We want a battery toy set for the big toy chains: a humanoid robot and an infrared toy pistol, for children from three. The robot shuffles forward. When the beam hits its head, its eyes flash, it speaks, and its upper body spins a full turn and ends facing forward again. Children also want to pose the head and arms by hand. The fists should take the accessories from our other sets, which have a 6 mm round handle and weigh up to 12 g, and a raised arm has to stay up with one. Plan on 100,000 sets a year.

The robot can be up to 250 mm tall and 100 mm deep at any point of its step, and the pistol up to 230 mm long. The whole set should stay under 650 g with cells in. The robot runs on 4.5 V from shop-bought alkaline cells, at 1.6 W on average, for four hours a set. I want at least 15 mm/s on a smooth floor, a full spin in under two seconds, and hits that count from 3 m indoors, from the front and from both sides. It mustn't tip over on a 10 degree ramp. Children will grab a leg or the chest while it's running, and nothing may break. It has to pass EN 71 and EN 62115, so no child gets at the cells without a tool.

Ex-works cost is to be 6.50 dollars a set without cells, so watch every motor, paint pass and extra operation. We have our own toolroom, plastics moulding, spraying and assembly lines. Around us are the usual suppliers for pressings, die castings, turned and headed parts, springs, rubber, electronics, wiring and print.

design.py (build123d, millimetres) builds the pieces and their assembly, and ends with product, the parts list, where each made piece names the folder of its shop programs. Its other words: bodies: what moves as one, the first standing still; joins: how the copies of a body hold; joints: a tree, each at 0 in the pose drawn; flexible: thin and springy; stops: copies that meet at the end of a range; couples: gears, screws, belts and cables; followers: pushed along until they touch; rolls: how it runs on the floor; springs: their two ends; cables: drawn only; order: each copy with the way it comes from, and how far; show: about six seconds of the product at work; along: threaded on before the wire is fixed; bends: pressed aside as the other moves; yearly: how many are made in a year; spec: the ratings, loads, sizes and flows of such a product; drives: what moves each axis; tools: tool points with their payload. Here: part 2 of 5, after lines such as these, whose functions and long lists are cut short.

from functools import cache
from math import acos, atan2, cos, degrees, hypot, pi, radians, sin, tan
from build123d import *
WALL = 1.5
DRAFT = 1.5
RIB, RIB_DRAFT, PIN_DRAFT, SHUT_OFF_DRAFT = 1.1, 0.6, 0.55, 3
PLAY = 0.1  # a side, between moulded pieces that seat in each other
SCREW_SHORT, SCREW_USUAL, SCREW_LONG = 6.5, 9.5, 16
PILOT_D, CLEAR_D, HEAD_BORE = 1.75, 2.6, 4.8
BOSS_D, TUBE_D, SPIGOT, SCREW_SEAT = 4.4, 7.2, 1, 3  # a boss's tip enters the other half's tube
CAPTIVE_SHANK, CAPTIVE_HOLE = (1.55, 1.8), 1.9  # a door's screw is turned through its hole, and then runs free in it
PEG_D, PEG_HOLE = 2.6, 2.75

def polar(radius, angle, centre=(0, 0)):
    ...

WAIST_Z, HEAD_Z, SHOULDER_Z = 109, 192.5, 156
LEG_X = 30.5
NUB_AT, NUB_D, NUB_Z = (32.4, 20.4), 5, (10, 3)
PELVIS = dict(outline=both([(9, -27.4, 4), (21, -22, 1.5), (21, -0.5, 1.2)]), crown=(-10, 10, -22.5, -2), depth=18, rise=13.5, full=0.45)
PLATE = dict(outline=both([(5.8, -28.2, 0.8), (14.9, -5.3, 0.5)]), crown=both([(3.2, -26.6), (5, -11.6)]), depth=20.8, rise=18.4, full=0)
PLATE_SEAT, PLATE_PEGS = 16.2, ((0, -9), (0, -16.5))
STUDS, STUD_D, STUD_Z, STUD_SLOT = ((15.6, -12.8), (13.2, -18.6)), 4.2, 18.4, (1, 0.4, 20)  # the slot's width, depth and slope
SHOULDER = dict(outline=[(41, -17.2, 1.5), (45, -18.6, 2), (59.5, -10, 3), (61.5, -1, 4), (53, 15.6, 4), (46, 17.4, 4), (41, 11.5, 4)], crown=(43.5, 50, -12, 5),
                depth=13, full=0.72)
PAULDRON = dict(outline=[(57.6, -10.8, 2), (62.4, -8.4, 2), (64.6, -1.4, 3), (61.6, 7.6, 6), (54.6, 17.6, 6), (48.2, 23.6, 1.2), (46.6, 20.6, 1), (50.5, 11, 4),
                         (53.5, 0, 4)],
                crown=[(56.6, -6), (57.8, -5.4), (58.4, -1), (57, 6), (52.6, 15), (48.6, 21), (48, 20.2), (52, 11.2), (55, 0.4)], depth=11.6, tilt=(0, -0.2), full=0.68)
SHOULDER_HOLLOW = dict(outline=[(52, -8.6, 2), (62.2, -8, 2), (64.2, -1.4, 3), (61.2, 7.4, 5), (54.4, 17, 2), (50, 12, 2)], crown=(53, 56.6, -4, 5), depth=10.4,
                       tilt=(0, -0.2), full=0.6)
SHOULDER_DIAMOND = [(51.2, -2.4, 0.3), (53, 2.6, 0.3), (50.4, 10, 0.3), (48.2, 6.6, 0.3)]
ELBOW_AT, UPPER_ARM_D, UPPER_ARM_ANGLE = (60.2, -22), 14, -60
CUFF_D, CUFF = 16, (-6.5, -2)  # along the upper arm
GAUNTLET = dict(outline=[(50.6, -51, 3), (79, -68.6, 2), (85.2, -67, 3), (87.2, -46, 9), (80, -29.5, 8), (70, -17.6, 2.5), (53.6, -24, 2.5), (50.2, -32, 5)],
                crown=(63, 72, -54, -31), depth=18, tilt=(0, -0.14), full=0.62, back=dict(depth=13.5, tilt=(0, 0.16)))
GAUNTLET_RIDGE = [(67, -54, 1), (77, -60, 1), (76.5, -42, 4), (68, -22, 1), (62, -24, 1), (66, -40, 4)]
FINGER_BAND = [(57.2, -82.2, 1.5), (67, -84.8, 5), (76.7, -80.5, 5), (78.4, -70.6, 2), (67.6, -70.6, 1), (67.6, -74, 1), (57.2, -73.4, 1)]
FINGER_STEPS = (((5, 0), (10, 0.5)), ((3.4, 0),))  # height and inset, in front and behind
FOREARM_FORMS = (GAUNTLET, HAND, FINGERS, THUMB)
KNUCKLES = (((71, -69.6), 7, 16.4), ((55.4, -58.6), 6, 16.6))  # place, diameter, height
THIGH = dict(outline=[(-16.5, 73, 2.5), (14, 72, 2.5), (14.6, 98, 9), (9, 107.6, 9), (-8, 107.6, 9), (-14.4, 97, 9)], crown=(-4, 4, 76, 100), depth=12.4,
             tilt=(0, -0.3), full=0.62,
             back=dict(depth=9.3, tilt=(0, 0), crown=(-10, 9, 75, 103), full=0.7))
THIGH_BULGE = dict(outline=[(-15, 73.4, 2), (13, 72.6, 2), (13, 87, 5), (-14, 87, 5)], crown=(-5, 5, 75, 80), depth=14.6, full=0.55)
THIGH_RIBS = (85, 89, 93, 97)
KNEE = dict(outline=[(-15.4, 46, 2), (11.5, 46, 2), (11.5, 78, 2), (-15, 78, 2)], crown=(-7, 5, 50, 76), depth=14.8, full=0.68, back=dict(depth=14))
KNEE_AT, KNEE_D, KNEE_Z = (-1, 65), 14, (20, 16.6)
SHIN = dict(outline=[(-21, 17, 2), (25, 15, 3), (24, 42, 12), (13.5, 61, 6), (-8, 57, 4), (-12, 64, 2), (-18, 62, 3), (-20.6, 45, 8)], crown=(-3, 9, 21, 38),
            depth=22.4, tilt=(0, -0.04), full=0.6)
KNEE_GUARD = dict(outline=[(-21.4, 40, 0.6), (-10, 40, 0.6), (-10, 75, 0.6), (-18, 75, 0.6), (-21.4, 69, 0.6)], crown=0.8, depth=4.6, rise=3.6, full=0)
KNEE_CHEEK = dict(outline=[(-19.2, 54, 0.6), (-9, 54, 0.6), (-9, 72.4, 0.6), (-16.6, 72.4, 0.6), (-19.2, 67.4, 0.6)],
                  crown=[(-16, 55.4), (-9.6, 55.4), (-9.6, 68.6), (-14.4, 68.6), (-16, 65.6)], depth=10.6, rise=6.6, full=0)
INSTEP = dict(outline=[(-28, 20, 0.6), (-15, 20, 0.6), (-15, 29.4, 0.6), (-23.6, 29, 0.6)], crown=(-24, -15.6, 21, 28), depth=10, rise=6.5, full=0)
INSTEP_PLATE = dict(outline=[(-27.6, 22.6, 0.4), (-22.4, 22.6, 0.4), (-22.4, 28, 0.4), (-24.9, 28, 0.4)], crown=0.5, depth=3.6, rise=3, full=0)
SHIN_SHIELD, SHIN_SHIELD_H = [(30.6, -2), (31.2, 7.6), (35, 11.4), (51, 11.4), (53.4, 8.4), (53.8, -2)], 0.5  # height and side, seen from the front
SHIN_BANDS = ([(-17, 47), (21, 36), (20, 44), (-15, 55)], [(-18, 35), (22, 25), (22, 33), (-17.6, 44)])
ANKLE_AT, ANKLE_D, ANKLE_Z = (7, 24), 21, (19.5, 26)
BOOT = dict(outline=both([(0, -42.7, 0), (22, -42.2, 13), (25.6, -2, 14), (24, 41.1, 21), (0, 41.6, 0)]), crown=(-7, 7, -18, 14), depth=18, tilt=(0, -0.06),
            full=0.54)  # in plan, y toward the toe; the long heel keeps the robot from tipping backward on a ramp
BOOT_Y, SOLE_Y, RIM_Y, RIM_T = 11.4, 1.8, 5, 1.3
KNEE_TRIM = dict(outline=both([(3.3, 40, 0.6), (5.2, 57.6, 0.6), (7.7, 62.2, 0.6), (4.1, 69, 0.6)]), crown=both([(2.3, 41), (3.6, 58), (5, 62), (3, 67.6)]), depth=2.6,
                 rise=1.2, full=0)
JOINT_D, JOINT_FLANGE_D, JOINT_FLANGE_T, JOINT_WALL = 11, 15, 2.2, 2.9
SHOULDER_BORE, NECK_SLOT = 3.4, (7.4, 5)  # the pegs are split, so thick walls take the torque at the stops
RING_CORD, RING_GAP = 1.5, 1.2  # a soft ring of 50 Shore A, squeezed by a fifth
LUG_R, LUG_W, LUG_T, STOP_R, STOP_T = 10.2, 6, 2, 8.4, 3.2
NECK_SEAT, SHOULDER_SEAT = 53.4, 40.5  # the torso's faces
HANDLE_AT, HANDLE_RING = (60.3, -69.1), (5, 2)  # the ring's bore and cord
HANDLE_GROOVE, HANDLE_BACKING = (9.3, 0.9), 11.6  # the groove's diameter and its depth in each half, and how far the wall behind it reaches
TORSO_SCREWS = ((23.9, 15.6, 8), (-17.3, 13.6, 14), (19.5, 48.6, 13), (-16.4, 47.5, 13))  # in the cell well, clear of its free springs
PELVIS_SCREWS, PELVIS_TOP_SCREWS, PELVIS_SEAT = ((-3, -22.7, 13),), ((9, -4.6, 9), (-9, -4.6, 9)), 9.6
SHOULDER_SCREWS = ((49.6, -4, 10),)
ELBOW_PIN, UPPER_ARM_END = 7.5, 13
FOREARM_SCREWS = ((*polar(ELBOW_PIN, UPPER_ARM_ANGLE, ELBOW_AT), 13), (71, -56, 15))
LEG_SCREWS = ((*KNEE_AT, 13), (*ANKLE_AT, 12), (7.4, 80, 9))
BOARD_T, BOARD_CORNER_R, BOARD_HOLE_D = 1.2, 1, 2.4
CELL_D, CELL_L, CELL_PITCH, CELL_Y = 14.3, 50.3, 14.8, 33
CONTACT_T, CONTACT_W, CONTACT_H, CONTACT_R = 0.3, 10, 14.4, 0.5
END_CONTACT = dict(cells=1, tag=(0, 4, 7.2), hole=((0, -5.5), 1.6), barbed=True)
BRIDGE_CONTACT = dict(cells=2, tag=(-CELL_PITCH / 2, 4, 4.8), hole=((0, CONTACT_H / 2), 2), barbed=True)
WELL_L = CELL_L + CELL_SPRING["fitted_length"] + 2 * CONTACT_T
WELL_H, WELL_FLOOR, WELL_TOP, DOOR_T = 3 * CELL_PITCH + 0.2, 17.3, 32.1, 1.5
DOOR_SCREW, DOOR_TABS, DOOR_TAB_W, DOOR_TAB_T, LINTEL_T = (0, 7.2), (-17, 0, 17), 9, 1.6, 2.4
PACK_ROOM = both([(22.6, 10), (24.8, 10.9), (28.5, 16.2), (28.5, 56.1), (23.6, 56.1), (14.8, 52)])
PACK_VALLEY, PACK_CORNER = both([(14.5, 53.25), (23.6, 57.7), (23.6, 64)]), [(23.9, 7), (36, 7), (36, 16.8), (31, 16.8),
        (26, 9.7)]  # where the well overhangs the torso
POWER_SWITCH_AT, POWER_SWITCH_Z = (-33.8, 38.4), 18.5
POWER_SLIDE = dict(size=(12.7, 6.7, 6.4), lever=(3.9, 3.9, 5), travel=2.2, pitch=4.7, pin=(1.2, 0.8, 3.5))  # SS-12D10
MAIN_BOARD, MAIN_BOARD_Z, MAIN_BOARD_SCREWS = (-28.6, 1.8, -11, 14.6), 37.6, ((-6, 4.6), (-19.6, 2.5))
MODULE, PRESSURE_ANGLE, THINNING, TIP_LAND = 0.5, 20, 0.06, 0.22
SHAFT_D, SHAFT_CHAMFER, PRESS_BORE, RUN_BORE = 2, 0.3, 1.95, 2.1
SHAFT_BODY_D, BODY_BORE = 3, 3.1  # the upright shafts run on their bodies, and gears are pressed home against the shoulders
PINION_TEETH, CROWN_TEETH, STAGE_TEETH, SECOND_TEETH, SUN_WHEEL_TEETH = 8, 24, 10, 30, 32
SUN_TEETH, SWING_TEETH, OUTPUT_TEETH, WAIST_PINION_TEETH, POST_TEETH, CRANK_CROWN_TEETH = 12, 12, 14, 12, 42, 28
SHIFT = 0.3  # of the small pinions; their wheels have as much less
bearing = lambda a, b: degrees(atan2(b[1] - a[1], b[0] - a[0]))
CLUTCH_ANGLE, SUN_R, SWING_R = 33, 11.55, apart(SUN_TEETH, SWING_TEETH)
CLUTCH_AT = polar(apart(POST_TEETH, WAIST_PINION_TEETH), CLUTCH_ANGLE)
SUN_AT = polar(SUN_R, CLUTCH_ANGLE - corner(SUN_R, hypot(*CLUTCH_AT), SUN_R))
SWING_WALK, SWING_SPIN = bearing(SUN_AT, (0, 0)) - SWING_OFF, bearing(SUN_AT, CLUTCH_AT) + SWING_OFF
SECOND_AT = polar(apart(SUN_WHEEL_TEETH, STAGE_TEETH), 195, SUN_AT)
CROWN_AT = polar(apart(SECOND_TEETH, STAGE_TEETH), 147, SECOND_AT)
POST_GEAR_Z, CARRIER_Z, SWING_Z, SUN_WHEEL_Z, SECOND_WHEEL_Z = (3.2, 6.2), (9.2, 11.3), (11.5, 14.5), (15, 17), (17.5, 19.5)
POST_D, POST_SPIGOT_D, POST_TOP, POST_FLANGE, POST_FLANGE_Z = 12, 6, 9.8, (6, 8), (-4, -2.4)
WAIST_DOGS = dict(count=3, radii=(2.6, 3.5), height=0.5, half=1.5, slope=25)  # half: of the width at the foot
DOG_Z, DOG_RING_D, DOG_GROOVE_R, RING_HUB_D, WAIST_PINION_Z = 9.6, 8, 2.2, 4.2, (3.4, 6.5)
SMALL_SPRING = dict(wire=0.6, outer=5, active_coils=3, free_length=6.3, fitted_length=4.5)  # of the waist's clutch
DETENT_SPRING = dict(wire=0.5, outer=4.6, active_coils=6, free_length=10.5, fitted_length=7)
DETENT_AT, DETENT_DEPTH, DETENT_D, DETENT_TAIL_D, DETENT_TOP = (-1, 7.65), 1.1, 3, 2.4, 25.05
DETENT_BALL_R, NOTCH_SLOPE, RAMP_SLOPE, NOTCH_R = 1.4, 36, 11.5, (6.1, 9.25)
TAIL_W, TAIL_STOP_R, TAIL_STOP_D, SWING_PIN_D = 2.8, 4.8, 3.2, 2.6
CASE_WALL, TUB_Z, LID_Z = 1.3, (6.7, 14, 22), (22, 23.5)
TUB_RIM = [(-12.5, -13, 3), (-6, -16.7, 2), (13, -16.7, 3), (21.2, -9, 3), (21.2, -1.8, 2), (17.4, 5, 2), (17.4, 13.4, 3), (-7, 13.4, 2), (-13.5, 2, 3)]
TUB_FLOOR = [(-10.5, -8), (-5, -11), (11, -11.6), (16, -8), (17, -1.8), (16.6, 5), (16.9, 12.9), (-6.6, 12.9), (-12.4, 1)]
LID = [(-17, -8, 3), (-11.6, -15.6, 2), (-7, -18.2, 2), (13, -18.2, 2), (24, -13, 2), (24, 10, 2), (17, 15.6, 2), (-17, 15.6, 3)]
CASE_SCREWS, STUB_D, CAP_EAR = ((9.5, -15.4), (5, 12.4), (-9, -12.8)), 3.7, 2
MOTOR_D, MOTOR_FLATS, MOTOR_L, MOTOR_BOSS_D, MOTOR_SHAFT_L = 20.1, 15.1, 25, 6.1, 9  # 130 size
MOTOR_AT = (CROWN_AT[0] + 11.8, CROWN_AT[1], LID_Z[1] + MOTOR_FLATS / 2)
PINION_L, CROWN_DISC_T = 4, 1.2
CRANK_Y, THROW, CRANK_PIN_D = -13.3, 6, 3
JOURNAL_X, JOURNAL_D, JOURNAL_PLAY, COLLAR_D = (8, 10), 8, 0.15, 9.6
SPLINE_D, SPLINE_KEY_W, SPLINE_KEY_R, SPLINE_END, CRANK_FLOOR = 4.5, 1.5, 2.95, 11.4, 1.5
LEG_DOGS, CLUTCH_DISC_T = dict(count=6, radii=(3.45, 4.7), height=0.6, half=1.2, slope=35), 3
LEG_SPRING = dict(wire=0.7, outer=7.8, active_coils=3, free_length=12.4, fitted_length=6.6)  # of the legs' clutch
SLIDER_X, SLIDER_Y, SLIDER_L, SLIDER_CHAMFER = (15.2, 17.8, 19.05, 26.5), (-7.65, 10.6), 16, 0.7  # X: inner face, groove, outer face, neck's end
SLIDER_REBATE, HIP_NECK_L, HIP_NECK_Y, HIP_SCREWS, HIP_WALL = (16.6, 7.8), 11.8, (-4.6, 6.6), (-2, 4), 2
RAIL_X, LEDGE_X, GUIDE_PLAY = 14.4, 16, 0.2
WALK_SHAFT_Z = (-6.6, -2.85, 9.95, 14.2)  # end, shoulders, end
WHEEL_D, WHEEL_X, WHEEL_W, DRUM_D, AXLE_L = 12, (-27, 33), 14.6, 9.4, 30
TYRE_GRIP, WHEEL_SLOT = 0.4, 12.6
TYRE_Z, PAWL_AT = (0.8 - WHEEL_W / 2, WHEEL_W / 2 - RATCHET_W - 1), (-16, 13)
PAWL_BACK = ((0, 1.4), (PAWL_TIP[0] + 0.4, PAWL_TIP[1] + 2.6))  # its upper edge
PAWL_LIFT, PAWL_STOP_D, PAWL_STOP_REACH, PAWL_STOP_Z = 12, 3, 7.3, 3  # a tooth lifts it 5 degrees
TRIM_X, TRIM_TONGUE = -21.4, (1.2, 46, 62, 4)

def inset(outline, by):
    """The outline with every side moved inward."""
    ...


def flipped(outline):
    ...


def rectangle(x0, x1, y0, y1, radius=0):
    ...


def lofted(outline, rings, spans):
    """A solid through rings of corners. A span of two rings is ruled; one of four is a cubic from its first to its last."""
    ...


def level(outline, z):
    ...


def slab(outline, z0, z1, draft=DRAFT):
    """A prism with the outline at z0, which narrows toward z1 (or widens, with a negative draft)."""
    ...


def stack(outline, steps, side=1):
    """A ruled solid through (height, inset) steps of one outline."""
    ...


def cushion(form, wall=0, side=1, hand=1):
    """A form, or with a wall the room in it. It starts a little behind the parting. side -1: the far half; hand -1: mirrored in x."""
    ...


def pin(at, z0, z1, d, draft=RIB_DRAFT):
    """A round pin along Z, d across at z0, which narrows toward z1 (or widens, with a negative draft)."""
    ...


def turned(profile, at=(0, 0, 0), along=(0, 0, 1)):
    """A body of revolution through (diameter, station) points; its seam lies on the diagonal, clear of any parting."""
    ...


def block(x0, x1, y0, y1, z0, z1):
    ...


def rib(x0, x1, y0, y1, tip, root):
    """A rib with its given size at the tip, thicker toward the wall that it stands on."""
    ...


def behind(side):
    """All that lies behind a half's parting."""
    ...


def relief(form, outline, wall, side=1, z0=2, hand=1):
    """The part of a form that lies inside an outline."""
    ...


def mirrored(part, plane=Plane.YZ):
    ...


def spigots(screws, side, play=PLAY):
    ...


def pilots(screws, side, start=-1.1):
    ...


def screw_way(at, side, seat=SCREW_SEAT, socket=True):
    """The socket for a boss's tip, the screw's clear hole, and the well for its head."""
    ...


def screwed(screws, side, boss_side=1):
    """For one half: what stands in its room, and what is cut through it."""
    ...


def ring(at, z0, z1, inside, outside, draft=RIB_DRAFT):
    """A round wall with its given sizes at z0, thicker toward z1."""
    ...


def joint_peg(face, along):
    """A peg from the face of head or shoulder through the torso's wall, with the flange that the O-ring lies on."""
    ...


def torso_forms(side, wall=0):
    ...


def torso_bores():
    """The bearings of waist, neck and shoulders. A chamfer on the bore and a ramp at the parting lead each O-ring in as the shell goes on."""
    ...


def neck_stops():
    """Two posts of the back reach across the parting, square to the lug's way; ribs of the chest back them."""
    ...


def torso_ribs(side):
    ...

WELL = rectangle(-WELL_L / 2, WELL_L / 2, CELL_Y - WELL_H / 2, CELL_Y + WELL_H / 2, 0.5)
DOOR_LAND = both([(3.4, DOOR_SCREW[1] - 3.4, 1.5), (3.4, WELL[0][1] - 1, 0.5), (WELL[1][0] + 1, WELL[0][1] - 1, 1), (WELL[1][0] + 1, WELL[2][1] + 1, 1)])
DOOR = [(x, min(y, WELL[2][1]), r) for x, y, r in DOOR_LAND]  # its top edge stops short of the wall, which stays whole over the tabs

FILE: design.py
DOOR_PLAY, LINTEL_Z = 0.15, LINTEL_T - WELL_TOP - DOOR_T
CELL_ROWS = [CELL_Y + k * CELL_PITCH for k in (-1, 0, 1)]
# The contacts of the well: the end that each stands at, its middle, and how many cells it meets
WELL_CONTACTS = ((-1, CELL_ROWS[0], 1), (1, CELL_Y - CELL_PITCH / 2, 2), (-1, CELL_Y + CELL_PITCH / 2, 2), (1, CELL_ROWS[2], 1))
contact_width = lambda cells: CONTACT_W + (cells - 1) * CELL_PITCH


def well(wall=0):
    return slab(inset(WELL, -wall), wall - WELL_FLOOR, -40, -RIB_DRAFT)


def dovetail(place, z0, z1, draft=0):
    """A lip over the edge of a contact plate, lower than a cell's plus pole. place turns (beyond the edge, behind the plate) into x and y."""
    corners = [(0, 0.8), (0, -CONTACT_T), (-0.7, -1.1), (0.7, -1.1), (1.3, -CONTACT_T), (1.3, 0.8)]
    rings = [level([place(*c) for c in inset(corners, by)], z) for z, by in ((z0, 0), (z1, abs(z1 - z0) * tan(radians(draft))))]
    return lofted(corners, rings, [(0, 1)])


def contact_lips():
    return [dovetail(lambda a, b: (end * (WELL_L / 2 + b), y + way * (contact_width(cells) / 2 + a)), 0.5 - WELL_FLOOR, 1.5 - CONTACT_H - WELL_FLOOR, PIN_DRAFT)
            for end, y, cells in WELL_CONTACTS for way in (1, -1)]


def tag_holes():
    """Wide enough for a tag to bend aside as its barb goes through."""
    tags = [(end, y - end * x, w / 2 + 0.3) for end, y, cells in WELL_CONTACTS for x, w, _ in [(END_CONTACT, BRIDGE_CONTACT)[cells - 1]["tag"]]]
    return [block(end * WELL_L / 2, end * (WELL_L / 2 - 1.4), y - half, y + half, -WELL_FLOOR - 0.5, -12) for end, y, half in tags]


def door_tab_slots(length=6):
    half = DOOR_TAB_W / 2 + 0.3
    return [block(x - half, x + half, WELL[2][1] - 1, WELL[2][1] + length, LINTEL_Z, LINTEL_Z + DOOR_TAB_T + 0.8) for x in DOOR_TABS]


def switch_pocket(grow=0):
    (x, y), (length, width, _) = POWER_SWITCH_AT, POWER_SLIDE["size"]
    return slab(inset(rectangle(x - width / 2, x + width / 2, y - length / 2, y + length / 2), -PLAY - grow), -POWER_SWITCH_Z - grow, -3, -RIB_DRAFT)


def lever_slot():
    (x, y), (length, width, _) = POWER_SWITCH_AT, POWER_SLIDE["lever"]
    length += POWER_SLIDE["travel"]
    return slab(inset(rectangle(x - width / 2, x + width / 2, y - length / 2, y + length / 2), -0.3), 1 - POWER_SWITCH_Z, -30, -RIB_DRAFT)


def switch_pad():
    (x, y), (length, width, _) = POWER_SWITCH_AT, POWER_SLIDE["size"]
    return stack(inset(rectangle(x - width / 2, x + 6, y - length / 2, y + length / 2, 2), -WALL - 0.3), [(2, 0), (POWER_SWITCH_Z + WALL, 0.3)], -1)


def make_back():
    """The back with its cell well, and the power switch beside it"""
    standing, holes = screwed(TORSO_SCREWS, -1)
    outside = WELL_TOP + DOOR_T
    with BuildPart() as room:
        for form in torso_forms(-1, WALL):
            add(form)
        add(pack_room(WALL))
        add([*standing, *torso_ribs(-1), well(WALL)], mode=Mode.SUBTRACT)
        add(switch_pocket())
    with BuildPart() as back:
        for form in torso_forms(-1):
            add(form)
        add([turned([(NUB_D + 0.3, 2), (NUB_D + 0.2, 1 - NUB_Z[1]), (NUB_D - 1.6, -NUB_Z[1])], (hand * NUB_AT[0], NUB_AT[1], 0)) for hand in (1, -1)])
        add(pack())
        add(switch_pad())
        add(pack_clearances(), mode=Mode.SUBTRACT)
        add(room.part, mode=Mode.SUBTRACT)
        add(behind(-1), mode=Mode.SUBTRACT)
        add([well(), slab(DOOR, -WELL_TOP, -40, -DRAFT)], mode=Mode.SUBTRACT)
        add([*contact_lips(), *neck_stops()])
        add([*holes, *torso_bores(), *tag_holes(), lever_slot(), *door_tab_slots(), pin(DOOR_SCREW, -outside, -WELL_FLOOR - 2, PILOT_D, PIN_DRAFT)], mode=Mode.SUBTRACT)
    return back.part


def pack():
    outline = inset([(*p[:2], 2.4 * p[2] if p[2] == 1 else p[2]) for p in DOOR_LAND], -1.5)
    return stack(outline, [(-1, 0), (WELL_TOP + DOOR_T - 0.4, 0.34), (WELL_TOP + DOOR_T, 0.6)], -1)


def pack_clearances():
    return [slab(outline, 1.5, WALL - WELL_FLOOR, RIB_DRAFT) for outline in (PACK_VALLEY, PACK_CORNER, flipped(PACK_CORNER))]


def pack_room(wall):
    return slab(inset(PACK_ROOM, wall - WALL), 1.5, wall - WELL_FLOOR - 0.001, RIB_DRAFT)


def make_battery_door():
    edge, low, high = WELL[2][1] - DOOR_PLAY, LINTEL_Z + PLAY, LINTEL_Z + PLAY + DOOR_TAB_T
    tab = [(-1.8, -WELL_TOP), (0, -WELL_TOP), (0, low), (1.8, low), (1.8, high - 0.4), (1.4, high), (-1.2, high), (-1.8, high - 0.6)]
    with BuildPart() as door:
        add(slab(inset(DOOR, DOOR_PLAY), -WELL_TOP, -WELL_TOP - DOOR_T))
        add([lofted(tab, [[Vector(x + way * DOOR_TAB_W / 2, edge + y, z) for y, z in tab] for way in (-1, 1)], [(0, 1)]) for x in DOOR_TABS])
        add([slab(rectangle(-20, 20, CELL_Y + 6 * k - 0.6, CELL_Y + 6 * k + 0.6, 0.5), -WELL_TOP - DOOR_T + 0.35, -40, -DRAFT) for k in range(-2, 3)],
            mode=Mode.SUBTRACT)
        add(pin(DOOR_SCREW, -30, -40, CAPTIVE_HOLE, 0), mode=Mode.SUBTRACT)
    return door.part


# ---------------------------------------------------------------- pelvis
def slider_channel(side):
    """The slider's plate runs on a ledge and under the roof; its tongue runs between a rail and the side wall."""
    (low, high), (step_x, step_y), face, c = SLIDER_Y, SLIDER_REBATE, SLIDER_X[2], SLIDER_CHAMFER
    section = [(RAIL_X - 0.5, low), (face - c, low), (face, low + c), (face, high - c), (face - c, high), (step_x, high), (step_x, step_y), (RAIL_X - 0.5, step_y)]
    section = inset([(x, CRANK_Y + y) for x, y in section], -GUIDE_PLAY)
    return [slab(outline, -side * 0.5, side * (SLIDER_L / 2 + THROW + 0.15), PIN_DRAFT) for outline in (section, flipped(section))]


def pelvis_notches(side):
    low, high = CRANK_Y + HIP_NECK_Y[0] - 0.3, CRANK_Y + HIP_NECK_Y[1] + 0.3
    slots = [slab(rectangle(*sorted((hand * 18, hand * 90)), low, high), -side, side * (HIP_NECK_L / 2 + THROW + 0.15), PIN_DRAFT) for hand in (1, -1)]
    return [*slots, *slider_channel(side), turned([(POST_D + PLAY, -3), (POST_D + PLAY, 60)], along=(0, 1, 0))]


def journal_bores():
    fit, (x0, x1) = JOURNAL_D + JOURNAL_PLAY, JOURNAL_X
    profile = [(fit + 1.2, x0 - 0.4), (fit, x0 + 0.2), (fit, x1 - 0.2), (fit + 1.2, x1 + 0.4)]
    return [turned(profile, (0, CRANK_Y, 0), (hand, 0, 0)) for hand in (1, -1)]


def pelvis_half(side):
    standing, holes = screwed(PELVIS_SCREWS, side)
    with BuildPart() as room:
        add(cushion(PELVIS, WALL, side))
        for hand in (1, -1):
            standing += [rib(hand * JOURNAL_X[0], hand * JOURNAL_X[1], CRANK_Y - 6.2, 2, -side * 0.5, side * 20),
                         rib(hand * RAIL_X, hand * 24, CRANK_Y + SLIDER_REBATE[1], 2, -side * 0.5, side * 20),
                         rib(hand * LEDGE_X, hand * 24, -30, CRANK_Y + SLIDER_Y[0], -side * 0.5, side * 20),
                         rib(hand * (SLIDER_X[2] - 0.3), hand * 24, -30, 2, -side * 0.5, side * 20),
                         rib(hand * (POST_FLANGE[0] + 0.15), hand * 8.6, POST_FLANGE_Z[0] - 1, 2, -side * 4, side * 20)]
        standing += [rib(-7, 7, POST_FLANGE_Z[0] - 1.2, POST_FLANGE_Z[0] - 0.05, side * 4.6, side * 20),
                     *(pin(s[:2], -side * 4, side * 20, 4.8, -RIB_DRAFT) for s in PELVIS_TOP_SCREWS)]
        if side > 0:
            standing += [slab(inset(PLATE["outline"], -WALL), PLATE_SEAT - WALL, 30, 0), *(rib(x - 1.7, x + 1.7, -30, y, -0.5, 20) for x, y, _ in PELVIS_SCREWS)]
            holes += [*pilots(PELVIS_TOP_SCREWS, side), slab(inset(PLATE["outline"], -PLAY), PLATE_SEAT, 30, -DRAFT),
                      *(pin(at, 13, 20, PEG_HOLE, 0) for at in PLATE_PEGS)]
        else:
            standing += [pin(s[:2], WALL - PELVIS_SEAT, -20, TUBE_D, -RIB_DRAFT) for s in PELVIS_TOP_SCREWS]
            holes += [screw_way(s, side, PELVIS_SEAT, False) for s in PELVIS_TOP_SCREWS]
        add(standing, mode=Mode.SUBTRACT)
    with BuildPart() as pelvis:
        add(cushion(PELVIS, 0, side))
        if side > 0:
            add([turned([(STUD_D + 0.2, 14.6), (STUD_D, STUD_Z - 0.6), (STUD_D - 1.4, STUD_Z)], (hand * x, y, 0)) for x, y in STUDS for hand in (1, -1)])
            holes += [Pos(hand * x, y) * Rot(0, 0, hand * STUD_SLOT[2]) * slab(rectangle(-1.5, 1.5, -STUD_SLOT[0] / 2, STUD_SLOT[0] / 2), STUD_Z - STUD_SLOT[1], 20, -DRAFT)
                      for x, y in STUDS for hand in (1, -1)]
        add(room.part, mode=Mode.SUBTRACT)
        add(behind(side), mode=Mode.SUBTRACT)
        if side > 0:
            add(spigots(PELVIS_SCREWS, side))
        add([*holes, *pelvis_notches(side), *journal_bores()], mode=Mode.SUBTRACT)
    return pelvis.part


def make_pelvis_front():
    return pelvis_half(1)


def make_pelvis_back():
    return pelvis_half(-1)


def make_pelvis_plate():
    with BuildPart() as hollow:
        add(cushion(PLATE, 1.65))
        add([pin(at, 0, 30, PEG_D + 0.3, 0) for at in PLATE_PEGS], mode=Mode.SUBTRACT)
    with BuildPart() as plate:
        add(cushion(PLATE))
        add(hollow.part, mode=Mode.SUBTRACT)
        add(block(-50, 50, -50, 50, -9, PLATE_SEAT), mode=Mode.SUBTRACT)
        add(slab(rectangle(-1.4, 1.4, -27.4, -18.4, 0.8), PLATE["depth"] - 0.4, 30, -DRAFT), mode=Mode.SUBTRACT)
        add([turned([(PEG_D - 0.6, PLATE_SEAT - 3), (PEG_D, PLATE_SEAT - 2.6), (PEG_D, PLATE_SEAT + 0.5)], (*at, 0)) for at in PLATE_PEGS])
    return plate.part


# ---------------------------------------------------------------- arms
SHOULDER_FACE, INWARD = (SHOULDER_SEAT + 0.02, 0, 0), (-1, 0, 0)


def upper_arm(profile):
    """A round body along the upper arm, measured from the elbow toward the hand."""
    return turned(profile, (*ELBOW_AT, 0), (*polar(1, UPPER_ARM_ANGLE), 0))


def shoulder_room(side, wall):
    return [cushion(SHOULDER, wall, side), cushion(SHOULDER_HOLLOW, wall, side), upper_arm([(UPPER_ARM_D - 2 * wall, -16), (UPPER_ARM_D - 2 * wall, 80)])]


def shoulder_bore():
    return turned([(SHOULDER_BORE, -3.6), (SHOULDER_BORE, 12)], SHOULDER_FACE, INWARD)


def elbow_hole(side):
    """The forearm's upper boss pins the upper arm."""
    return pin(FOREARM_SCREWS[0][:2], side * 12, -side, (BOSS_D if side > 0 else TUBE_D) + 0.4, 0)


def shoulder_half(side):
    standing, holes = screwed(SHOULDER_SCREWS, side)
    with BuildPart() as room:
        for form in shoulder_room(side, WALL):
            add(form)
        add(standing, mode=Mode.SUBTRACT)
    with BuildPart() as shoulder:
        add(cushion(SHOULDER, 0, side))
        add(slab(SHOULDER_DIAMOND, side * 6, side * 20, -0.7) - cushion(SHOULDER, 0.5, side), mode=Mode.SUBTRACT)
        add(cushion(PAULDRON, 0, side))
        add(upper_arm([(UPPER_ARM_D, -17), (UPPER_ARM_D, UPPER_ARM_END - 0.4), (UPPER_ARM_D - 4, UPPER_ARM_END)]))
        add(upper_arm([(UPPER_ARM_D - 1, CUFF[0] - 0.6), (CUFF_D, CUFF[0]), (CUFF_D, CUFF[1] - 0.3), (UPPER_ARM_D - 1, CUFF[1])]))
        add(joint_peg(SHOULDER_FACE, INWARD))
        add(room.part, mode=Mode.SUBTRACT)
        add(behind(side), mode=Mode.SUBTRACT)
        if side > 0:
            x = SHOULDER_SEAT - JOINT_WALL - RING_GAP - 0.1
            add([slab(rectangle(x - LUG_T, x, -LUG_W / 2, LUG_W / 2), 5, LUG_R, RIB_DRAFT), *spigots(SHOULDER_SCREWS, side)])
        add([*holes, shoulder_bore(), elbow_hole(side)], mode=Mode.SUBTRACT)
    return shoulder.part


def elbow_mouth(length=3.6):
    return upper_arm([(UPPER_ARM_D + PLAY, -60), (UPPER_ARM_D + PLAY, length)])


def forearm_half(side):
    standing, holes = screwed(FOREARM_SCREWS, side)
    standing.append(pin(HANDLE_AT, -side * 4, side * 40, HANDLE_BACKING, -RIB_DRAFT))
    holes.append(pin(HANDLE_AT, -side, side * HANDLE_GROOVE[1], HANDLE_GROOVE[0]))
    with BuildPart() as room:
        for form in FOREARM_FORMS:
            add(cushion(form, WALL, side))
        add(standing, mode=Mode.SUBTRACT)
    with BuildPart() as forearm:
        for form in FOREARM_FORMS:
            add(cushion(form, 0, side))
        for z, by in FINGER_STEPS[side < 0]:
            add(stack(FINGER_BAND, [(-1, by), (z - 0.7, by + 0.02 * z), (z, by + 1.3)], side))
        if side > 0:
            add(relief(GAUNTLET, GAUNTLET_RIDGE, -0.8))
            add([turned([(d + 0.2, 12), (d, z - 0.8), (d - 1.2, z), (d - 3, z), (d - 3.8, z + 0.6)], (*at, 0)) for at, d, z in KNUCKLES])
        add(room.part, mode=Mode.SUBTRACT)
        add(behind(side), mode=Mode.SUBTRACT)
        if side > 0:
            add(spigots(FOREARM_SCREWS, side))
        add([*holes, elbow_mouth()], mode=Mode.SUBTRACT)
    return forearm.part


@cache
def make_left_shoulder_front():
    return shoulder_half(1)


@cache
def make_left_shoulder_back():
    return shoulder_half(-1)


@cache
def make_left_forearm_front():
    return forearm_half(1)


@cache
def make_left_forearm_back():
    return forearm_half(-1)


def make_right_shoulder_front():
    return mirrored(make_left_shoulder_front())


def make_right_shoulder_back():
    return mirrored(make_left_shoulder_back())


def make_right_forearm_front():
    return mirrored(make_left_forearm_front())


def make_right_forearm_back():
    return mirrored(make_left_forearm_back())


# ---------------------------------------------------------------- legs
UPRIGHT = Location(Plane((0, 0, 0), x_dir=(0, 0, -1), z_dir=(0, 1, 0)))  # from the boot's plan to the leg's side view
HIP_Y, HIP_SEAT = WAIST_Z + CRANK_Y, SLIDER_X[3] - LEG_X


def leg_forms(side, wall=0):
    """Thigh, knee, shin, the boot's dome, and its sole, which rises by a degree to each side."""
    forms = [cushion(form, wall, side) for form in (THIGH, KNEE, SHIN, *([THIGH_BULGE] if side < 0 else []))]
    step = RIM_T + 0.05 + wall
    sole = UPRIGHT * stack(BOOT["outline"], [(0, step + 1.6), (SOLE_Y + wall + 1.6, step), (BOOT_Y + 2.5, step)])
    floor = Plane((0, SOLE_Y + wall, 0), z_dir=(0, 1, -side * tan(radians(1))))
    dome = UPRIGHT * Pos(0, 0, BOOT_Y) * cushion(BOOT, wall)
    ledge = Plane((0, BOOT_Y + wall, 0), z_dir=(0, 1, -side * tan(radians(1))))
    return [*forms, dome.split(ledge), sole.split(floor)]


def leg_room(side, wall):
    return [*leg_forms(side, wall), pin(KNEE_AT, -side * 2, side * (KNEE_Z[side < 0] - wall), KNEE_D + 0.4 - 2 * wall, DRAFT),
            *(cushion(form, wall, side) for form in (KNEE_GUARD, KNEE_CHEEK))]

def leg_notches(side):
    wheels = [slab(rectangle(x - WHEEL_SLOT / 2, x + WHEEL_SLOT / 2, -40, 5.2), -side, side * (WHEEL_W / 2 + 0.25), SHUT_OFF_DRAFT) for x in WHEEL_X]
    return [*wheels, slab(rectangle(-90, TRIM_X + TRIM_TONGUE[3] + 0.4, TRIM_TONGUE[1] - PLAY, TRIM_TONGUE[2] + PLAY), -side, side * (TRIM_TONGUE[0] + 0.05))]


def hip_socket(wall=0):
    outline = rectangle(-HIP_NECK_L / 2, HIP_NECK_L / 2, HIP_Y + HIP_NECK_Y[0], HIP_Y + HIP_NECK_Y[1])
    return slab(inset(outline, -wall), HIP_SEAT + wall, -14, -RIB_DRAFT)


def hip_ribs():
    """They spread the socket's load over the thigh."""
    tip, middle = HIP_SEAT + HIP_WALL - 0.6, HIP_Y + sum(HIP_NECK_Y) / 2
    return [rib(-20, 20, middle - RIB / 2, middle + RIB / 2, tip, -20), *(rib(hand * 2.4, hand * (2.4 + RIB), HIP_Y - 18, HIP_Y - 5, tip, -20) for hand in (1, -1))]


def pawl_stop(side):
    """A peg over the pawl's arm, so that the pawl always falls back on its ratchet."""
    root, along = PAWL_BACK[0], bearing(*PAWL_BACK)
    at = polar(PAWL_STOP_D / 2 + 0.05, along - 90, polar(PAWL_STOP_REACH, along, root))
    return Pos(*PAWL_AT) * Rot(0, 0, -PAWL_LIFT) * pin(at, side * PAWL_STOP_Z, side * 30, PAWL_STOP_D, -RIB_DRAFT)


def ankle_seat(side, wall=0):
    return pin(ANKLE_AT, side * (ANKLE_Z[0] - wall), side * 34, ANKLE_D + 2 * (PLAY + wall), -DRAFT)


def shin_shield(side):
    front = lofted(SHIN_SHIELD, [[Vector(x, y, side * z) for y, z in SHIN_SHIELD] for x in (-40, -12)], [(0, 1)])
    return cushion(SHIN, -SHIN_SHIELD_H, side) & front


def leg_half(side):
    standing, holes = screwed(LEG_SCREWS, side, -1)
    reach, wheel_side = KNEE_Z[side < 0], side * (WHEEL_W / 2 + 0.25)
    pins = [*((x, WHEEL_D / 2) for x in WHEEL_X), PAWL_AT]
    with BuildPart() as room:
        for form in leg_room(side, WALL):
            add(form)
        standing += [ankle_seat(side, WALL), pin(PAWL_AT, wheel_side, side * 30, 4.2, -RIB_DRAFT), pawl_stop(side),
                     *(rib(x - 2, x + 2, 0, WHEEL_D / 2 + 2.2, wheel_side, side * 30) for x in WHEEL_X)]
        if side < 0:
            standing += [hip_socket(HIP_WALL), *hip_ribs(), pin(ANKLE_AT, 6 - ANKLE_Z[0], -30, TUBE_D, -RIB_DRAFT)]
            holes += [hip_socket(), *(pin((0, HIP_Y + y), -1, -7, CLEAR_D, 0) for y in HIP_SCREWS), pin(ANKLE_AT, 4.5 - ANKLE_Z[0], -30, HEAD_BORE + 0.25, -RIB_DRAFT)]
        add(standing, mode=Mode.SUBTRACT)
    with BuildPart() as leg:
        for form in leg_forms(side):
            add(form)
        for form in (KNEE_GUARD, KNEE_CHEEK, INSTEP, INSTEP_PLATE):
            add(cushion(form, 0, side))
        add(shin_shield(side))
        for band in SHIN_BANDS:
            add(relief(SHIN, band, -0.7, side, 6))
        add(turned([(KNEE_D + 0.6, side * 5), (KNEE_D, side * (reach - 1)), (KNEE_D - 2, side * reach)], (*KNEE_AT, 0)))
        if side > 0:
            add([relief(THIGH, rectangle(-3.4, 3.4, y, y + 2.2, 0.8), -0.9, side, 3)[0] for y in THIGH_RIBS])
        add(room.part, mode=Mode.SUBTRACT)
        add(behind(side), mode=Mode.SUBTRACT)
        if side < 0:
            add(spigots(LEG_SCREWS, side))
        add([*holes, ankle_seat(side), *leg_notches(side), *(pin(at, side * (AXLE_L / 2 + 0.15), side * 6, SHAFT_D + 0.02, -RIB_DRAFT) for at in pins)],
            mode=Mode.SUBTRACT)
    return leg.part


@cache
def make_left_leg_outer():
    return leg_half(1)


@cache
def make_left_leg_inner():
    return leg_half(-1)


def make_right_leg_outer():
    return mirrored(make_left_leg_outer(), Plane.XY)


def make_right_leg_inner():
    return mirrored(make_left_leg_inner(), Plane.XY)


def make_sole_rim():
    """A hoop round the sole, which holds the boot's halves together."""
    with BuildPart() as rim:
        add(stack(BOOT["outline"], [(RIM_Y, 0.2), (BOOT_Y, -0.1)]))
        add(stack(BOOT["outline"], [(RIM_Y - 1, RIM_T + 0.02), (BOOT_Y + 1, RIM_T - 0.08)]), mode=Mode.SUBTRACT)
    return rim.part


def make_knee_trim():
    with BuildPart() as trim:
        add(cushion(KNEE_TRIM))
        add(behind(1), mode=Mode.SUBTRACT)
        add(stack(rectangle(-TRIM_TONGUE[0], TRIM_TONGUE[0], *TRIM_TONGUE[1:3]), [(-0.5, 0), (TRIM_TONGUE[3] - 0.5, 0.04), (TRIM_TONGUE[3], 0.4)], -1))
    return trim.part


def make_ankle_cap():
    height, peg = ANKLE_Z[1] - ANKLE_Z[0], HEAD_BORE + 0.2
    with BuildPart() as cap:
        add(turned([(ANKLE_D, 0), (ANKLE_D - 0.2, 2), (ANKLE_D - 5, height), (10, height), (9, height - 0.5)]))
        add(turned([(ANKLE_D - 2.8, -1), (ANKLE_D - 3, 1.5), (ANKLE_D - 6.2, height - 1.7)]), mode=Mode.SUBTRACT)
        add(turned([(peg - 0.7, -3.6), (peg - 0.05, -3.2), (peg + 0.1, height - 1)]))
        add(pin((0, 0), -4, height - 1.7, peg - 2.2), mode=Mode.SUBTRACT)
    return cap.part


# ---------------------------------------------------------------- drive
def half_tooth(teeth, shift, radius):
    """Half the angle that an involute tooth spans at a radius."""
    alpha, pitch = radians(PRESSURE_ANGLE), MODULE * teeth / 2
    roll = acos(min(pitch * cos(alpha) / radius, 1))
    return (MODULE * (pi / 2 + 2 * shift * tan(alpha)) - THINNING) / (2 * pitch) + tan(alpha) - alpha - tan(roll) + roll


def tip_radius(teeth, shift):
    tip = MODULE * (teeth / 2 + 1 + shift)
    while 2 * tip * half_tooth(teeth, shift, tip) < TIP_LAND:
        tip -= 0.01
    return tip


def spur(teeth, z0, z1, shift=0):
    root, tip = MODULE * (teeth / 2 - 1.25 + shift), tip_radius(teeth, shift)
    base = max(MODULE * teeth / 2 * cos(radians(PRESSURE_ANGLE)), root)
    base = root if base < root + 0.05 else base
    edges = []
    for k in range(teeth):
        at = lambda r, way, k=k: Vector(*polar(r, 360 * k / teeth + way * degrees(half_tooth(teeth, shift, r))), z0)
        edges += [Edge.make_three_point_arc(at(base, -1), at((base + tip) / 2, -1), at(tip, -1)), Edge.make_line(at(tip, -1), at(tip, 1)),
                  Edge.make_three_point_arc(at(tip, 1), at((base + tip) / 2, 1), at(base, 1)), Edge.make_line(at(root, 1), at(root, -1, k + 1))]
        if base > root:
            edges += [Edge.make_line(at(root, -1), at(base, -1)), Edge.make_line(at(base, 1), at(root, 1))]
    return Solid.extrude(Face(Wire(edges)), (0, 0, z1 - z0))


CROWN_BACK = MODULE * PINION_TEETH / 2 + MODULE * (1.25 + SHIFT)  # from the pinion's axis to the crown's face


def crown_teeth(teeth, face, reach=1.2):
    """Face teeth for the eight-tooth pinion: racks whose flanks lean more toward the rim."""
    pitch, sections = MODULE * teeth / 2, []
    top = CROWN_BACK - MODULE * (PINION_TEETH / 2 - 1 + SHIFT) - 0.05
    for radius in (pitch - 0.3, pitch + 0.5, pitch + reach):
        rolling = radius * PINION_TEETH / teeth
        lean = tan(acos(pitch * cos(radians(PRESSURE_ANGLE)) / radius))
        half = pi * radius / teeth - rolling * half_tooth(PINION_TEETH, SHIFT, rolling) - THINNING
        width = lambda z: half + (CROWN_BACK - rolling - z) * lean
        high = min(top, CROWN_BACK - rolling + (half - TIP_LAND / 2) / lean)
        sections.append([Vector(radius, y, face + z) for y, z in ((-width(-0.05), -0.05), (width(-0.05), -0.05), (width(high), high), (-width(high), high))])
    tooth = lofted(rectangle(0, 1, 0, 1), sections, [(0, 1), (1, 2)])
    return [Rot(0, 0, 360 * k / teeth) * tooth for k in range(teeth)]


def bore(d, z0, z1, lead=0.3):
    """A hole with a lead-in at both ends."""
    return turned([(d + 2 * lead, z0 - 0.01), (d, z0 + lead), (d, z1 - lead), (d + 2 * lead, z1 + 0.01)])


def make_pinion():
    with BuildPart() as pinion:
        add(spur(PINION_TEETH, 0, PINION_L, SHIFT))
        add(bore(PRESS_BORE, 0, PINION_L, 0.15), mode=Mode.SUBTRACT)
    return pinion.part


CROWN_FACE = MOTOR_AT[2] - CROWN_BACK


def make_crown_gear():
    disc, foot = CROWN_FACE - CROWN_DISC_T, SECOND_WHEEL_Z[0] - 0.2
    with BuildPart() as gear:
        add(spur(STAGE_TEETH, foot, foot + 3.2, SHIFT))
        add(turned([(6.5, foot + 3.2), (6.7, disc), (MODULE * CROWN_TEETH + 2.8, disc), (MODULE * CROWN_TEETH + 2.8, CROWN_FACE), (4.4, CROWN_FACE),
                    (4.2, CROWN_FACE + 1.2)]))
        add(crown_teeth(CROWN_TEETH, CROWN_FACE))
        add(bore(RUN_BORE, foot, CROWN_FACE + 1.2), mode=Mode.SUBTRACT)
    return gear.part


def compound_gear(pinion, shift, wheel, foot, wheel_z):
    with BuildPart() as gear:
        add(spur(pinion, foot, wheel_z[0], shift))
        add(spur(wheel, *wheel_z, -SHIFT))
        add(pin((0, 0), wheel_z[1] - 0.1, wheel_z[1] + 0.4, 4))
        add(bore(RUN_BORE, foot, wheel_z[1] + 0.4), mode=Mode.SUBTRACT)
    return gear.part


def make_second_gear():
    return compound_gear(STAGE_TEETH, SHIFT, SECOND_TEETH, SUN_WHEEL_Z[0] - 0.2, SECOND_WHEEL_Z)


def make_sun_gear():
    return compound_gear(SUN_TEETH, 0, SUN_WHEEL_TEETH, CARRIER_Z[1] + 0.05, SUN_WHEEL_Z)


def make_swing_gear():
    with BuildPart() as gear:
        add(spur(SWING_TEETH, *SWING_Z))
        add(bore(SWING_PIN_D + 0.15, *SWING_Z, 0.15), mode=Mode.SUBTRACT)
    return gear.part


def make_swing_carrier():
    """The sun gear rides on it in damping grease, and drags it against one stop or the other."""
    with BuildPart() as carrier:
        with BuildSketch(Plane.XY.offset(CARRIER_Z[0])):
            SlotCenterPoint((SWING_R / 2, 0), (0, 0), 4)
            Circle(2.8)
            with Locations((-3, 0)):
                Rectangle(5, TAIL_W)
        extrude(amount=CARRIER_Z[1] - CARRIER_Z[0])
        add(turned([(3.6, CARRIER_Z[0] + 0.5), (3.6, SWING_Z[0] - 0.05), (SWING_PIN_D, SWING_Z[0] - 0.05), (SWING_PIN_D, SWING_Z[1]),
                    (SWING_PIN_D - 0.6, SWING_Z[1] + 0.3)], (SWING_R, 0, 0)))
        add(bore(RUN_BORE, *CARRIER_Z, 0.15), mode=Mode.SUBTRACT)
    return carrier.part


def make_walk_gear():
    with BuildPart() as gear:
        add(spur(OUTPUT_TEETH, *SWING_Z))
        add(pin((0, 0), SWING_Z[0] + 0.1, WALK_SHAFT_Z[2], 4.8))
        add(bore(PRESS_BORE, WALK_SHAFT_Z[2], SWING_Z[1], 0.15), mode=Mode.SUBTRACT)
    return gear.part


def dogs(face, count, radii, height, half, slope, grow=0):
    """Ribs with sloping flanks, which lift their mate against its spring under overload; with grow, the grooves for them."""
    flank = lambda z: half + grow - z / tan(radians(slope))
    top = height + 4 * grow
    sections = [[Vector(r, way * flank(z), face + z) for way, z in ((-1, -0.1), (1, -0.1), (1, top), (-1, top))] for r in (radii[0] - 2 * grow, radii[1] + 20 * grow)]
    return [Rot(0, 0, 360 * k / count) * lofted(rectangle(0, 1, 0, 1), sections, [(0, 1)]) for k in range(count)]


def make_clutch_ring():
    """Its dogs slip at about 100 mN m on the waist. Its hub runs in the tub's floor, and the waist pinion is pressed up against it."""
    foot, under = WAIST_PINION_Z[1], TUB_Z[0] + 1.65
    with BuildPart() as ring_:
        add(turned([(4, under), (DOG_RING_D, under + 0.1), (DOG_RING_D, DOG_Z)]))
        add(turned([(RING_HUB_D - 0.6, foot), (RING_HUB_D, foot + 0.3), (RING_HUB_D, DOG_Z - 0.5)]))
        add(dogs(DOG_Z, **WAIST_DOGS))
        add(bore(PRESS_BORE, foot, DOG_Z, 0.15), mode=Mode.SUBTRACT)
    return ring_.part


def gear_grooves():
    """They reach further in than the dogs, whose corners swing inward as the gear climbs."""
    return dogs(DOG_Z, **dict(WAIST_DOGS, radii=(DOG_GROOVE_R, WAIST_DOGS["radii"][1])), grow=0.03)


def make_clutch_gear():
    lift = WAIST_DOGS["height"]
    with BuildPart() as gear:
        add(spur(OUTPUT_TEETH, DOG_Z + lift + 0.7, SWING_Z[1] - lift))  # lifted, its teeth stay under the sun gear's wheel
        add([pin((0, 0), DOG_Z, DOG_Z + lift + 0.7, DOG_RING_D + 0.2, 0), pin((0, 0), SWING_Z[0], SWING_Z[1], 5.2)])
        add([*gear_grooves(), bore(BODY_BORE, DOG_Z, SWING_Z[1], 0.15)], mode=Mode.SUBTRACT)
    return gear.part


COLLAR_Z = (SWING_Z[1] + SMALL_SPRING["fitted_length"], LID_Z[0] - 0.2)
CLUTCH_SHAFT_Z = (POST_GEAR_Z[0], DOG_Z, COLLAR_Z[0] - 1.4, LID_Z[1] - 0.3)  # end, shoulders, end


def make_clutch_collar():
    with BuildPart() as collar:
        add(turned([(3.4, CLUTCH_SHAFT_Z[2]), (3.6, COLLAR_Z[0]), (5.2, COLLAR_Z[0]), (5.1, COLLAR_Z[1])]))
        add(bore(PRESS_BORE, CLUTCH_SHAFT_Z[2], COLLAR_Z[1], 0.15), mode=Mode.SUBTRACT)
    return collar.part


def make_waist_pinion():
    with BuildPart() as pinion:
        add(spur(WAIST_PINION_TEETH, *WAIST_PINION_Z, SHIFT))
        add(bore(PRESS_BORE, *WAIST_PINION_Z), mode=Mode.SUBTRACT)
    return pinion.part


def detent_notch():
    """The torso spins clockwise. The detent runs down a long ramp, which opens the leaf switch in time for the motor to slow, and meets a steep flank.
    That flank also takes the reaction of the walking drive."""
    radius, top = hypot(*DETENT_AT), POST_GEAR_Z[1] + 0.1
    centre = POST_GEAR_Z[1] - DETENT_DEPTH + DETENT_BALL_R
    steep, gentle = (tan(radians(a)) for a in (NOTCH_SLOPE, RAMP_SLOPE))
    flank, ramp = (centre - DETENT_BALL_R / cos(radians(a)) for a in (NOTCH_SLOPE, RAMP_SLOPE))  # their heights under the ball
    low, end = (flank - ramp) / (steep + gentle), (top - ramp) / gentle
    floor = [((flank - top) / steep, top), *((s, ramp + gentle * s) for s in (low + (end - low) * k / 4 for k in range(5)))]
    sections = [[Vector(*polar(r, bearing((0, 0), DETENT_AT) + degrees(s / radius)), h) for r, h in ((NOTCH_R[0], z), (NOTCH_R[1], z), (NOTCH_R[1], top + 0.3),
                                                                                                     (NOTCH_R[0], top + 0.3))] for s, z in floor]
    return lofted(rectangle(0, 1, 0, 1), sections, [(k, k + 1) for k in range(len(sections) - 1)])


def make_waist_post():
    """Fixed in the pelvis: the torso turns on it, the waist pinion walks round its gear, and the notch marks the front."""
    foot = WALK_SHAFT_Z[1] + 0.25  # of the shaft's bearing; the pinion stands so high that the crown gear rolls into mesh from the front
    with BuildPart() as post:
        add(spur(POST_TEETH, *POST_GEAR_Z, -SHIFT))
        add(turned([(POST_D, POST_FLANGE_Z[1] - 0.5), (POST_D, POST_GEAR_Z[0] + 1), (9, POST_GEAR_Z[0] + 1), (9, TUB_Z[0]), (POST_SPIGOT_D, TUB_Z[0]),
                    (POST_SPIGOT_D, POST_TOP - 0.4), (POST_SPIGOT_D - 0.8, POST_TOP)]))
        add(slab(rectangle(-POST_FLANGE[0] - 0.05, POST_FLANGE[0] + 0.05, -POST_FLANGE[1], POST_FLANGE[1], 1), *POST_FLANGE_Z[::-1]))
        add(ring((0, 0), POST_GEAR_Z[0] + 1.4, POST_FLANGE_Z[0] - 1, 5.4, 8.6), mode=Mode.SUBTRACT)
        add(pin((0, 0), POST_FLANGE_Z[0] - 1, foot, 7, 0), mode=Mode.SUBTRACT)
        add([detent_notch(), bore(BODY_BORE, foot, POST_TOP, 0.15)], mode=Mode.SUBTRACT)
    return post.part


DETENT_SEAT = LID_Z[0] - DETENT_SPRING["fitted_length"]


def make_detent():
    centre = POST_GEAR_Z[1] - DETENT_DEPTH + DETENT_BALL_R
    with BuildPart() as detent:
        with Locations((0, 0, centre)):
            Sphere(DETENT_BALL_R, arc_size2=0, align=(Align.CENTER, Align.CENTER, Align.MAX))
        add(turned([(2 * DETENT_BALL_R, centre), (DETENT_D, DETENT_SEAT - 1.2), (5, DETENT_SEAT - 1.2), (5, DETENT_SEAT), (DETENT_TAIL_D + 0.15, DETENT_SEAT),
                    (DETENT_TAIL_D, DETENT_TOP - 0.4), (DETENT_TAIL_D - 0.8, DETENT_TOP)]))
    return detent.part


def tub_form(wall=0):
    lean = lambda z: wall + (TUB_Z[2] - z) * tan(radians(1))
    floor = inset([(*p, q[2]) for p, q in zip(TUB_FLOOR, TUB_RIM)], wall * 0.8)
    top = TUB_Z[2] + bool(wall)
    return lofted(TUB_RIM, [level(floor, TUB_Z[0] + wall), level(inset(TUB_RIM, lean(TUB_Z[1])), TUB_Z[1] + wall * 0.3), level(inset(TUB_RIM, lean(top)), top)],
                  [(0, 1), (1, 2)])


# The pins of the gearbox: place, the top of the boss under the gear, and the pin's foot and length
GEAR_PINS = ((SUN_AT, CARRIER_Z[0] - 0.03, 7.3, 14), (SECOND_AT, SUN_WHEEL_Z[0] - 0.25, 7.5, 14), (CROWN_AT, SECOND_WHEEL_Z[0] - 0.25, 11.6, 22))
TAIL_STOPS = [polar(TAIL_STOP_R, angle + 180 + way * (90 - degrees(acos((TAIL_W + TAIL_STOP_D + 0.04) / 2 / TAIL_STOP_R))), SUN_AT)
              for angle, way in ((SWING_WALK, 1), (SWING_SPIN, -1))]


def make_gearbox_tub():
    floor = TUB_Z[0]
    with BuildPart() as room:
        add(tub_form(CASE_WALL))
        standing = [pin(at, top, floor, 4.2, -RIB_DRAFT) for at, top, _, _ in GEAR_PINS] + [pin(at, TUB_Z[2] + 2, floor, BOSS_D - 0.1, -RIB_DRAFT)
                for at in CASE_SCREWS]
        standing += [pin((0, 0), POST_TOP - 0.2, floor, POST_SPIGOT_D + 2.5, -RIB_DRAFT), pin(CLUTCH_AT, floor + 1.5, floor, 6.8, -RIB_DRAFT),
                     pin(DETENT_AT, 13, floor, DETENT_D + 2.2, -RIB_DRAFT)]
        x, y = TAIL_STOPS[0]
        standing += [rib(x, 24, y - 1.1, y + 1.1, CARRIER_Z[1] - 0.3, floor), *(pin(at, CARRIER_Z[1] - 0.3, floor, TAIL_STOP_D, -RIB_DRAFT) for at in TAIL_STOPS)]
        add(standing, mode=Mode.SUBTRACT)
    with BuildPart() as tub:
        add(tub_form())
        add([pin(at, TUB_Z[2], TUB_Z[1] + 0.6, BOSS_D + 0.2) for at in CASE_SCREWS])
        add(room.part, mode=Mode.SUBTRACT)
        add([turned([(STUB_D, TUB_Z[2] - 0.5), (STUB_D - 0.1, LID_Z[1] + 0.35), (STUB_D - 0.6, LID_Z[1] + 0.6)], (*at, 0)) for at in CASE_SCREWS])
        holes = [turned([(SHAFT_D - 0.03, foot), (SHAFT_D - 0.03, foot + 2.4), (SHAFT_D + 0.14, top + 2)], (*at, 0)) for at, top, foot, _ in GEAR_PINS]
        holes += [pin(at, LID_Z[1] + 1, TUB_Z[1] + 1.4, PILOT_D, PIN_DRAFT) for at in CASE_SCREWS]
        holes += [pin(at, floor - 0.1, 14, d, -RIB_DRAFT) for at, d in (((0, 0), POST_SPIGOT_D + 2 * PLAY), (CLUTCH_AT, RING_HUB_D + 2 * PLAY), (DETENT_AT, DETENT_D + PLAY))]
        add(holes, mode=Mode.SUBTRACT)
    return tub.part


def make_gearbox_lid():
    with BuildPart() as lid:
        add(slab(LID, *LID_Z[::-1]))
        add([pin(at, LID_Z[0] + 0.5, z[1] + 0.65, 4.3) for at, z in ((SUN_AT, SUN_WHEEL_Z), (SECOND_AT, SECOND_WHEEL_Z))])
        holes = [pin(at, 16, foot + length + 0.3, RUN_BORE, 0) for at, _, foot, length in GEAR_PINS[:2]]
        through = [(CROWN_AT, 7.4), (CLUTCH_AT, RUN_BORE), (DETENT_AT, DETENT_TAIL_D + 0.25), *((at, STUB_D + 0.16) for at in CASE_SCREWS)]
        add(holes + [pin(at, LID_Z[0] - 1, LID_Z[1] + 1, d, 0) for at, d in through], mode=Mode.SUBTRACT)
    return lid.part


def cap_form(wall=0):
    """Hoods over crown gear, pinion and motor; wall is measured from the inside."""
    x, y, z = MOTOR_AT
    foot, low, high = LID_Z[1] - 1 + wall / 2, z + MOTOR_BOSS_D / 2 + PLAY + wall, z + MOTOR_FLATS / 2 + wall
    side = MOTOR_D / 2 + 0.2 + wall
    return [pin(CROWN_AT, foot, low + 0.2, MODULE * CROWN_TEETH + 3.9 + 2 * wall, 1),
            slab(rectangle(CROWN_AT[0], x + 1, y - 3.25 - wall, y + 3.25 + wall), foot, low, 1),
            slab(rectangle(x - 0.2 - wall, x + MOTOR_L + 0.3 + wall, y - side, y + side, 0.5 + wall), foot, high, 1)]


def cap_openings():
    """The motor's terminals come out at its far end, where the hood's foot slopes away from the ribcage."""
    x, y, z = MOTOR_AT
    slope = Solid.extrude(Face(Wire.make_polygon([(22.5, -30, LID_Z[1] - 2), (70, -30, LID_Z[1] - 2), (70, -30, z - 1), (31, -30, z - 1)])), (0, 60, 0))
    return [slope, slab(rectangle(x + MOTOR_L - 2, 70, y - 8.4, y + 8.4), LID_Z[1] - 2, z + MOTOR_BOSS_D / 2 + 0.4)]


BOARD_PILOT_Z = MAIN_BOARD_Z + BOARD_T - SCREW_SHORT - 0.7


def outrigger_coring(grow=0):
    return pin(MAIN_BOARD_SCREWS[1], LID_Z[1] - 1, BOARD_PILOT_Z - 1.2 + grow, 2.6 + 2 * grow)


def make_motor_cap():
    """Two bosses carry the main board: one on the crown gear's hood, the other beside it on a web."""
    inner, outer = MAIN_BOARD_SCREWS
    web = rib(1.6, hypot(CROWN_AT[0] - outer[0], CROWN_AT[1] - outer[1]) - 7, -0.55, 0.55, MAIN_BOARD_Z - 2.4, LID_Z[1] - 0.5)
    with BuildPart() as room:
        add(cap_form())
        add([pin(CROWN_AT, CROWN_FACE + 1.45, 40, 4.2, -RIB_DRAFT), pin(inner, BOARD_PILOT_Z - 1.2, 40, BOSS_D, -RIB_DRAFT)], mode=Mode.SUBTRACT)
    with BuildPart() as cap:
        add(cap_form(CASE_WALL))
        add([pin(inner, MAIN_BOARD_Z, BOARD_PILOT_Z + 3, BOSS_D, -RIB_DRAFT), pin(outer, MAIN_BOARD_Z, LID_Z[1] - 0.5, BOSS_D, -RIB_DRAFT)])
        add(Pos(*outer) * Rot(0, 0, bearing(outer, CROWN_AT)) * web)
        with BuildSketch(Plane.XY.offset(LID_Z[1])):
            for at, toward in zip(CASE_SCREWS, ((0, 3), (0, -3), (0.4, 3.4))):
                SlotCenterPoint((at[0] + toward[0] / 2, at[1] + toward[1] / 2), at, 5.4)
        extrude(amount=CAP_EAR)
        add(room.part, mode=Mode.SUBTRACT)
        add(block(-50, 50, -50, 50, 0, LID_Z[1]), mode=Mode.SUBTRACT)
        ways = [turned([(STUB_D + PLAY, -1), (STUB_D + PLAY, 0.7), (CLEAR_D, 0.7), (CLEAR_D, CAP_EAR + 0.01)], (*at, LID_Z[1])) for at in CASE_SCREWS]
        ways += [outrigger_coring(), *(pin(at, MAIN_BOARD_Z + 0.1, BOARD_PILOT_Z, PILOT_D, PIN_DRAFT) for at in MAIN_BOARD_SCREWS)]
        add([*ways, *cap_openings(), pin(CROWN_AT, CROWN_FACE, GEAR_PINS[2][2] + GEAR_PINS[2][3] + 0.3, RUN_BORE + 0.04, 0)], mode=Mode.SUBTRACT)
    return cap.part


def shaft_profile(stations):
    """Diameters and heights of a stepped shaft. Its thin ends are knurled, and pass through no bearing that the body runs in."""
    z0, z1, z2, z3 = stations
    c = SHAFT_CHAMFER
    return [(SHAFT_D - 2 * c, z0), (SHAFT_D, z0 + c), (SHAFT_D, z1), (SHAFT_BODY_D, z1), (SHAFT_BODY_D, z2), (SHAFT_D, z2), (SHAFT_D, z3 - c), (SHAFT_D - 2 * c, z3)]


def make_walk_shaft():
    return revolved(shaft_profile(WALK_SHAFT_Z))


def make_clutch_shaft():
    return revolved(shaft_profile(CLUTCH_SHAFT_Z))


# The cross shaft lies along its Z, with the left crank at its upper end. From there: collar, journal, the crown gear's seat, and a spline for the
# clutch disc. The disc's spring stands on the right crank, which one key sets opposite the left one, and a screw holds.
CROWN_SEAT = (CROWN_BACK + 0.175, JOURNAL_X[0] - 0.15)
CRANK_HUB_X = LEG_SPRING["fitted_length"] + CLUTCH_DISC_T - CROWN_BACK
CRANK_KEY = 270  # the key that runs on into the right crank


def spline(z0, z1, keys, play=0):
    """The spline from z0 down to z1, with its draft."""
    less = (CROWN_SEAT[0] - z0) * tan(radians(PIN_DRAFT)) - play
    key = inset(rectangle(0.5, SPLINE_KEY_R, -SPLINE_KEY_W / 2, SPLINE_KEY_W / 2, 0.3), less)
    return [pin((0, 0), z0, z1, SPLINE_D - 2 * less, PIN_DRAFT), *(Rot(0, 0, CRANK_KEY + 120 * k) * slab(key, z0, z1, PIN_DRAFT) for k in keys)]
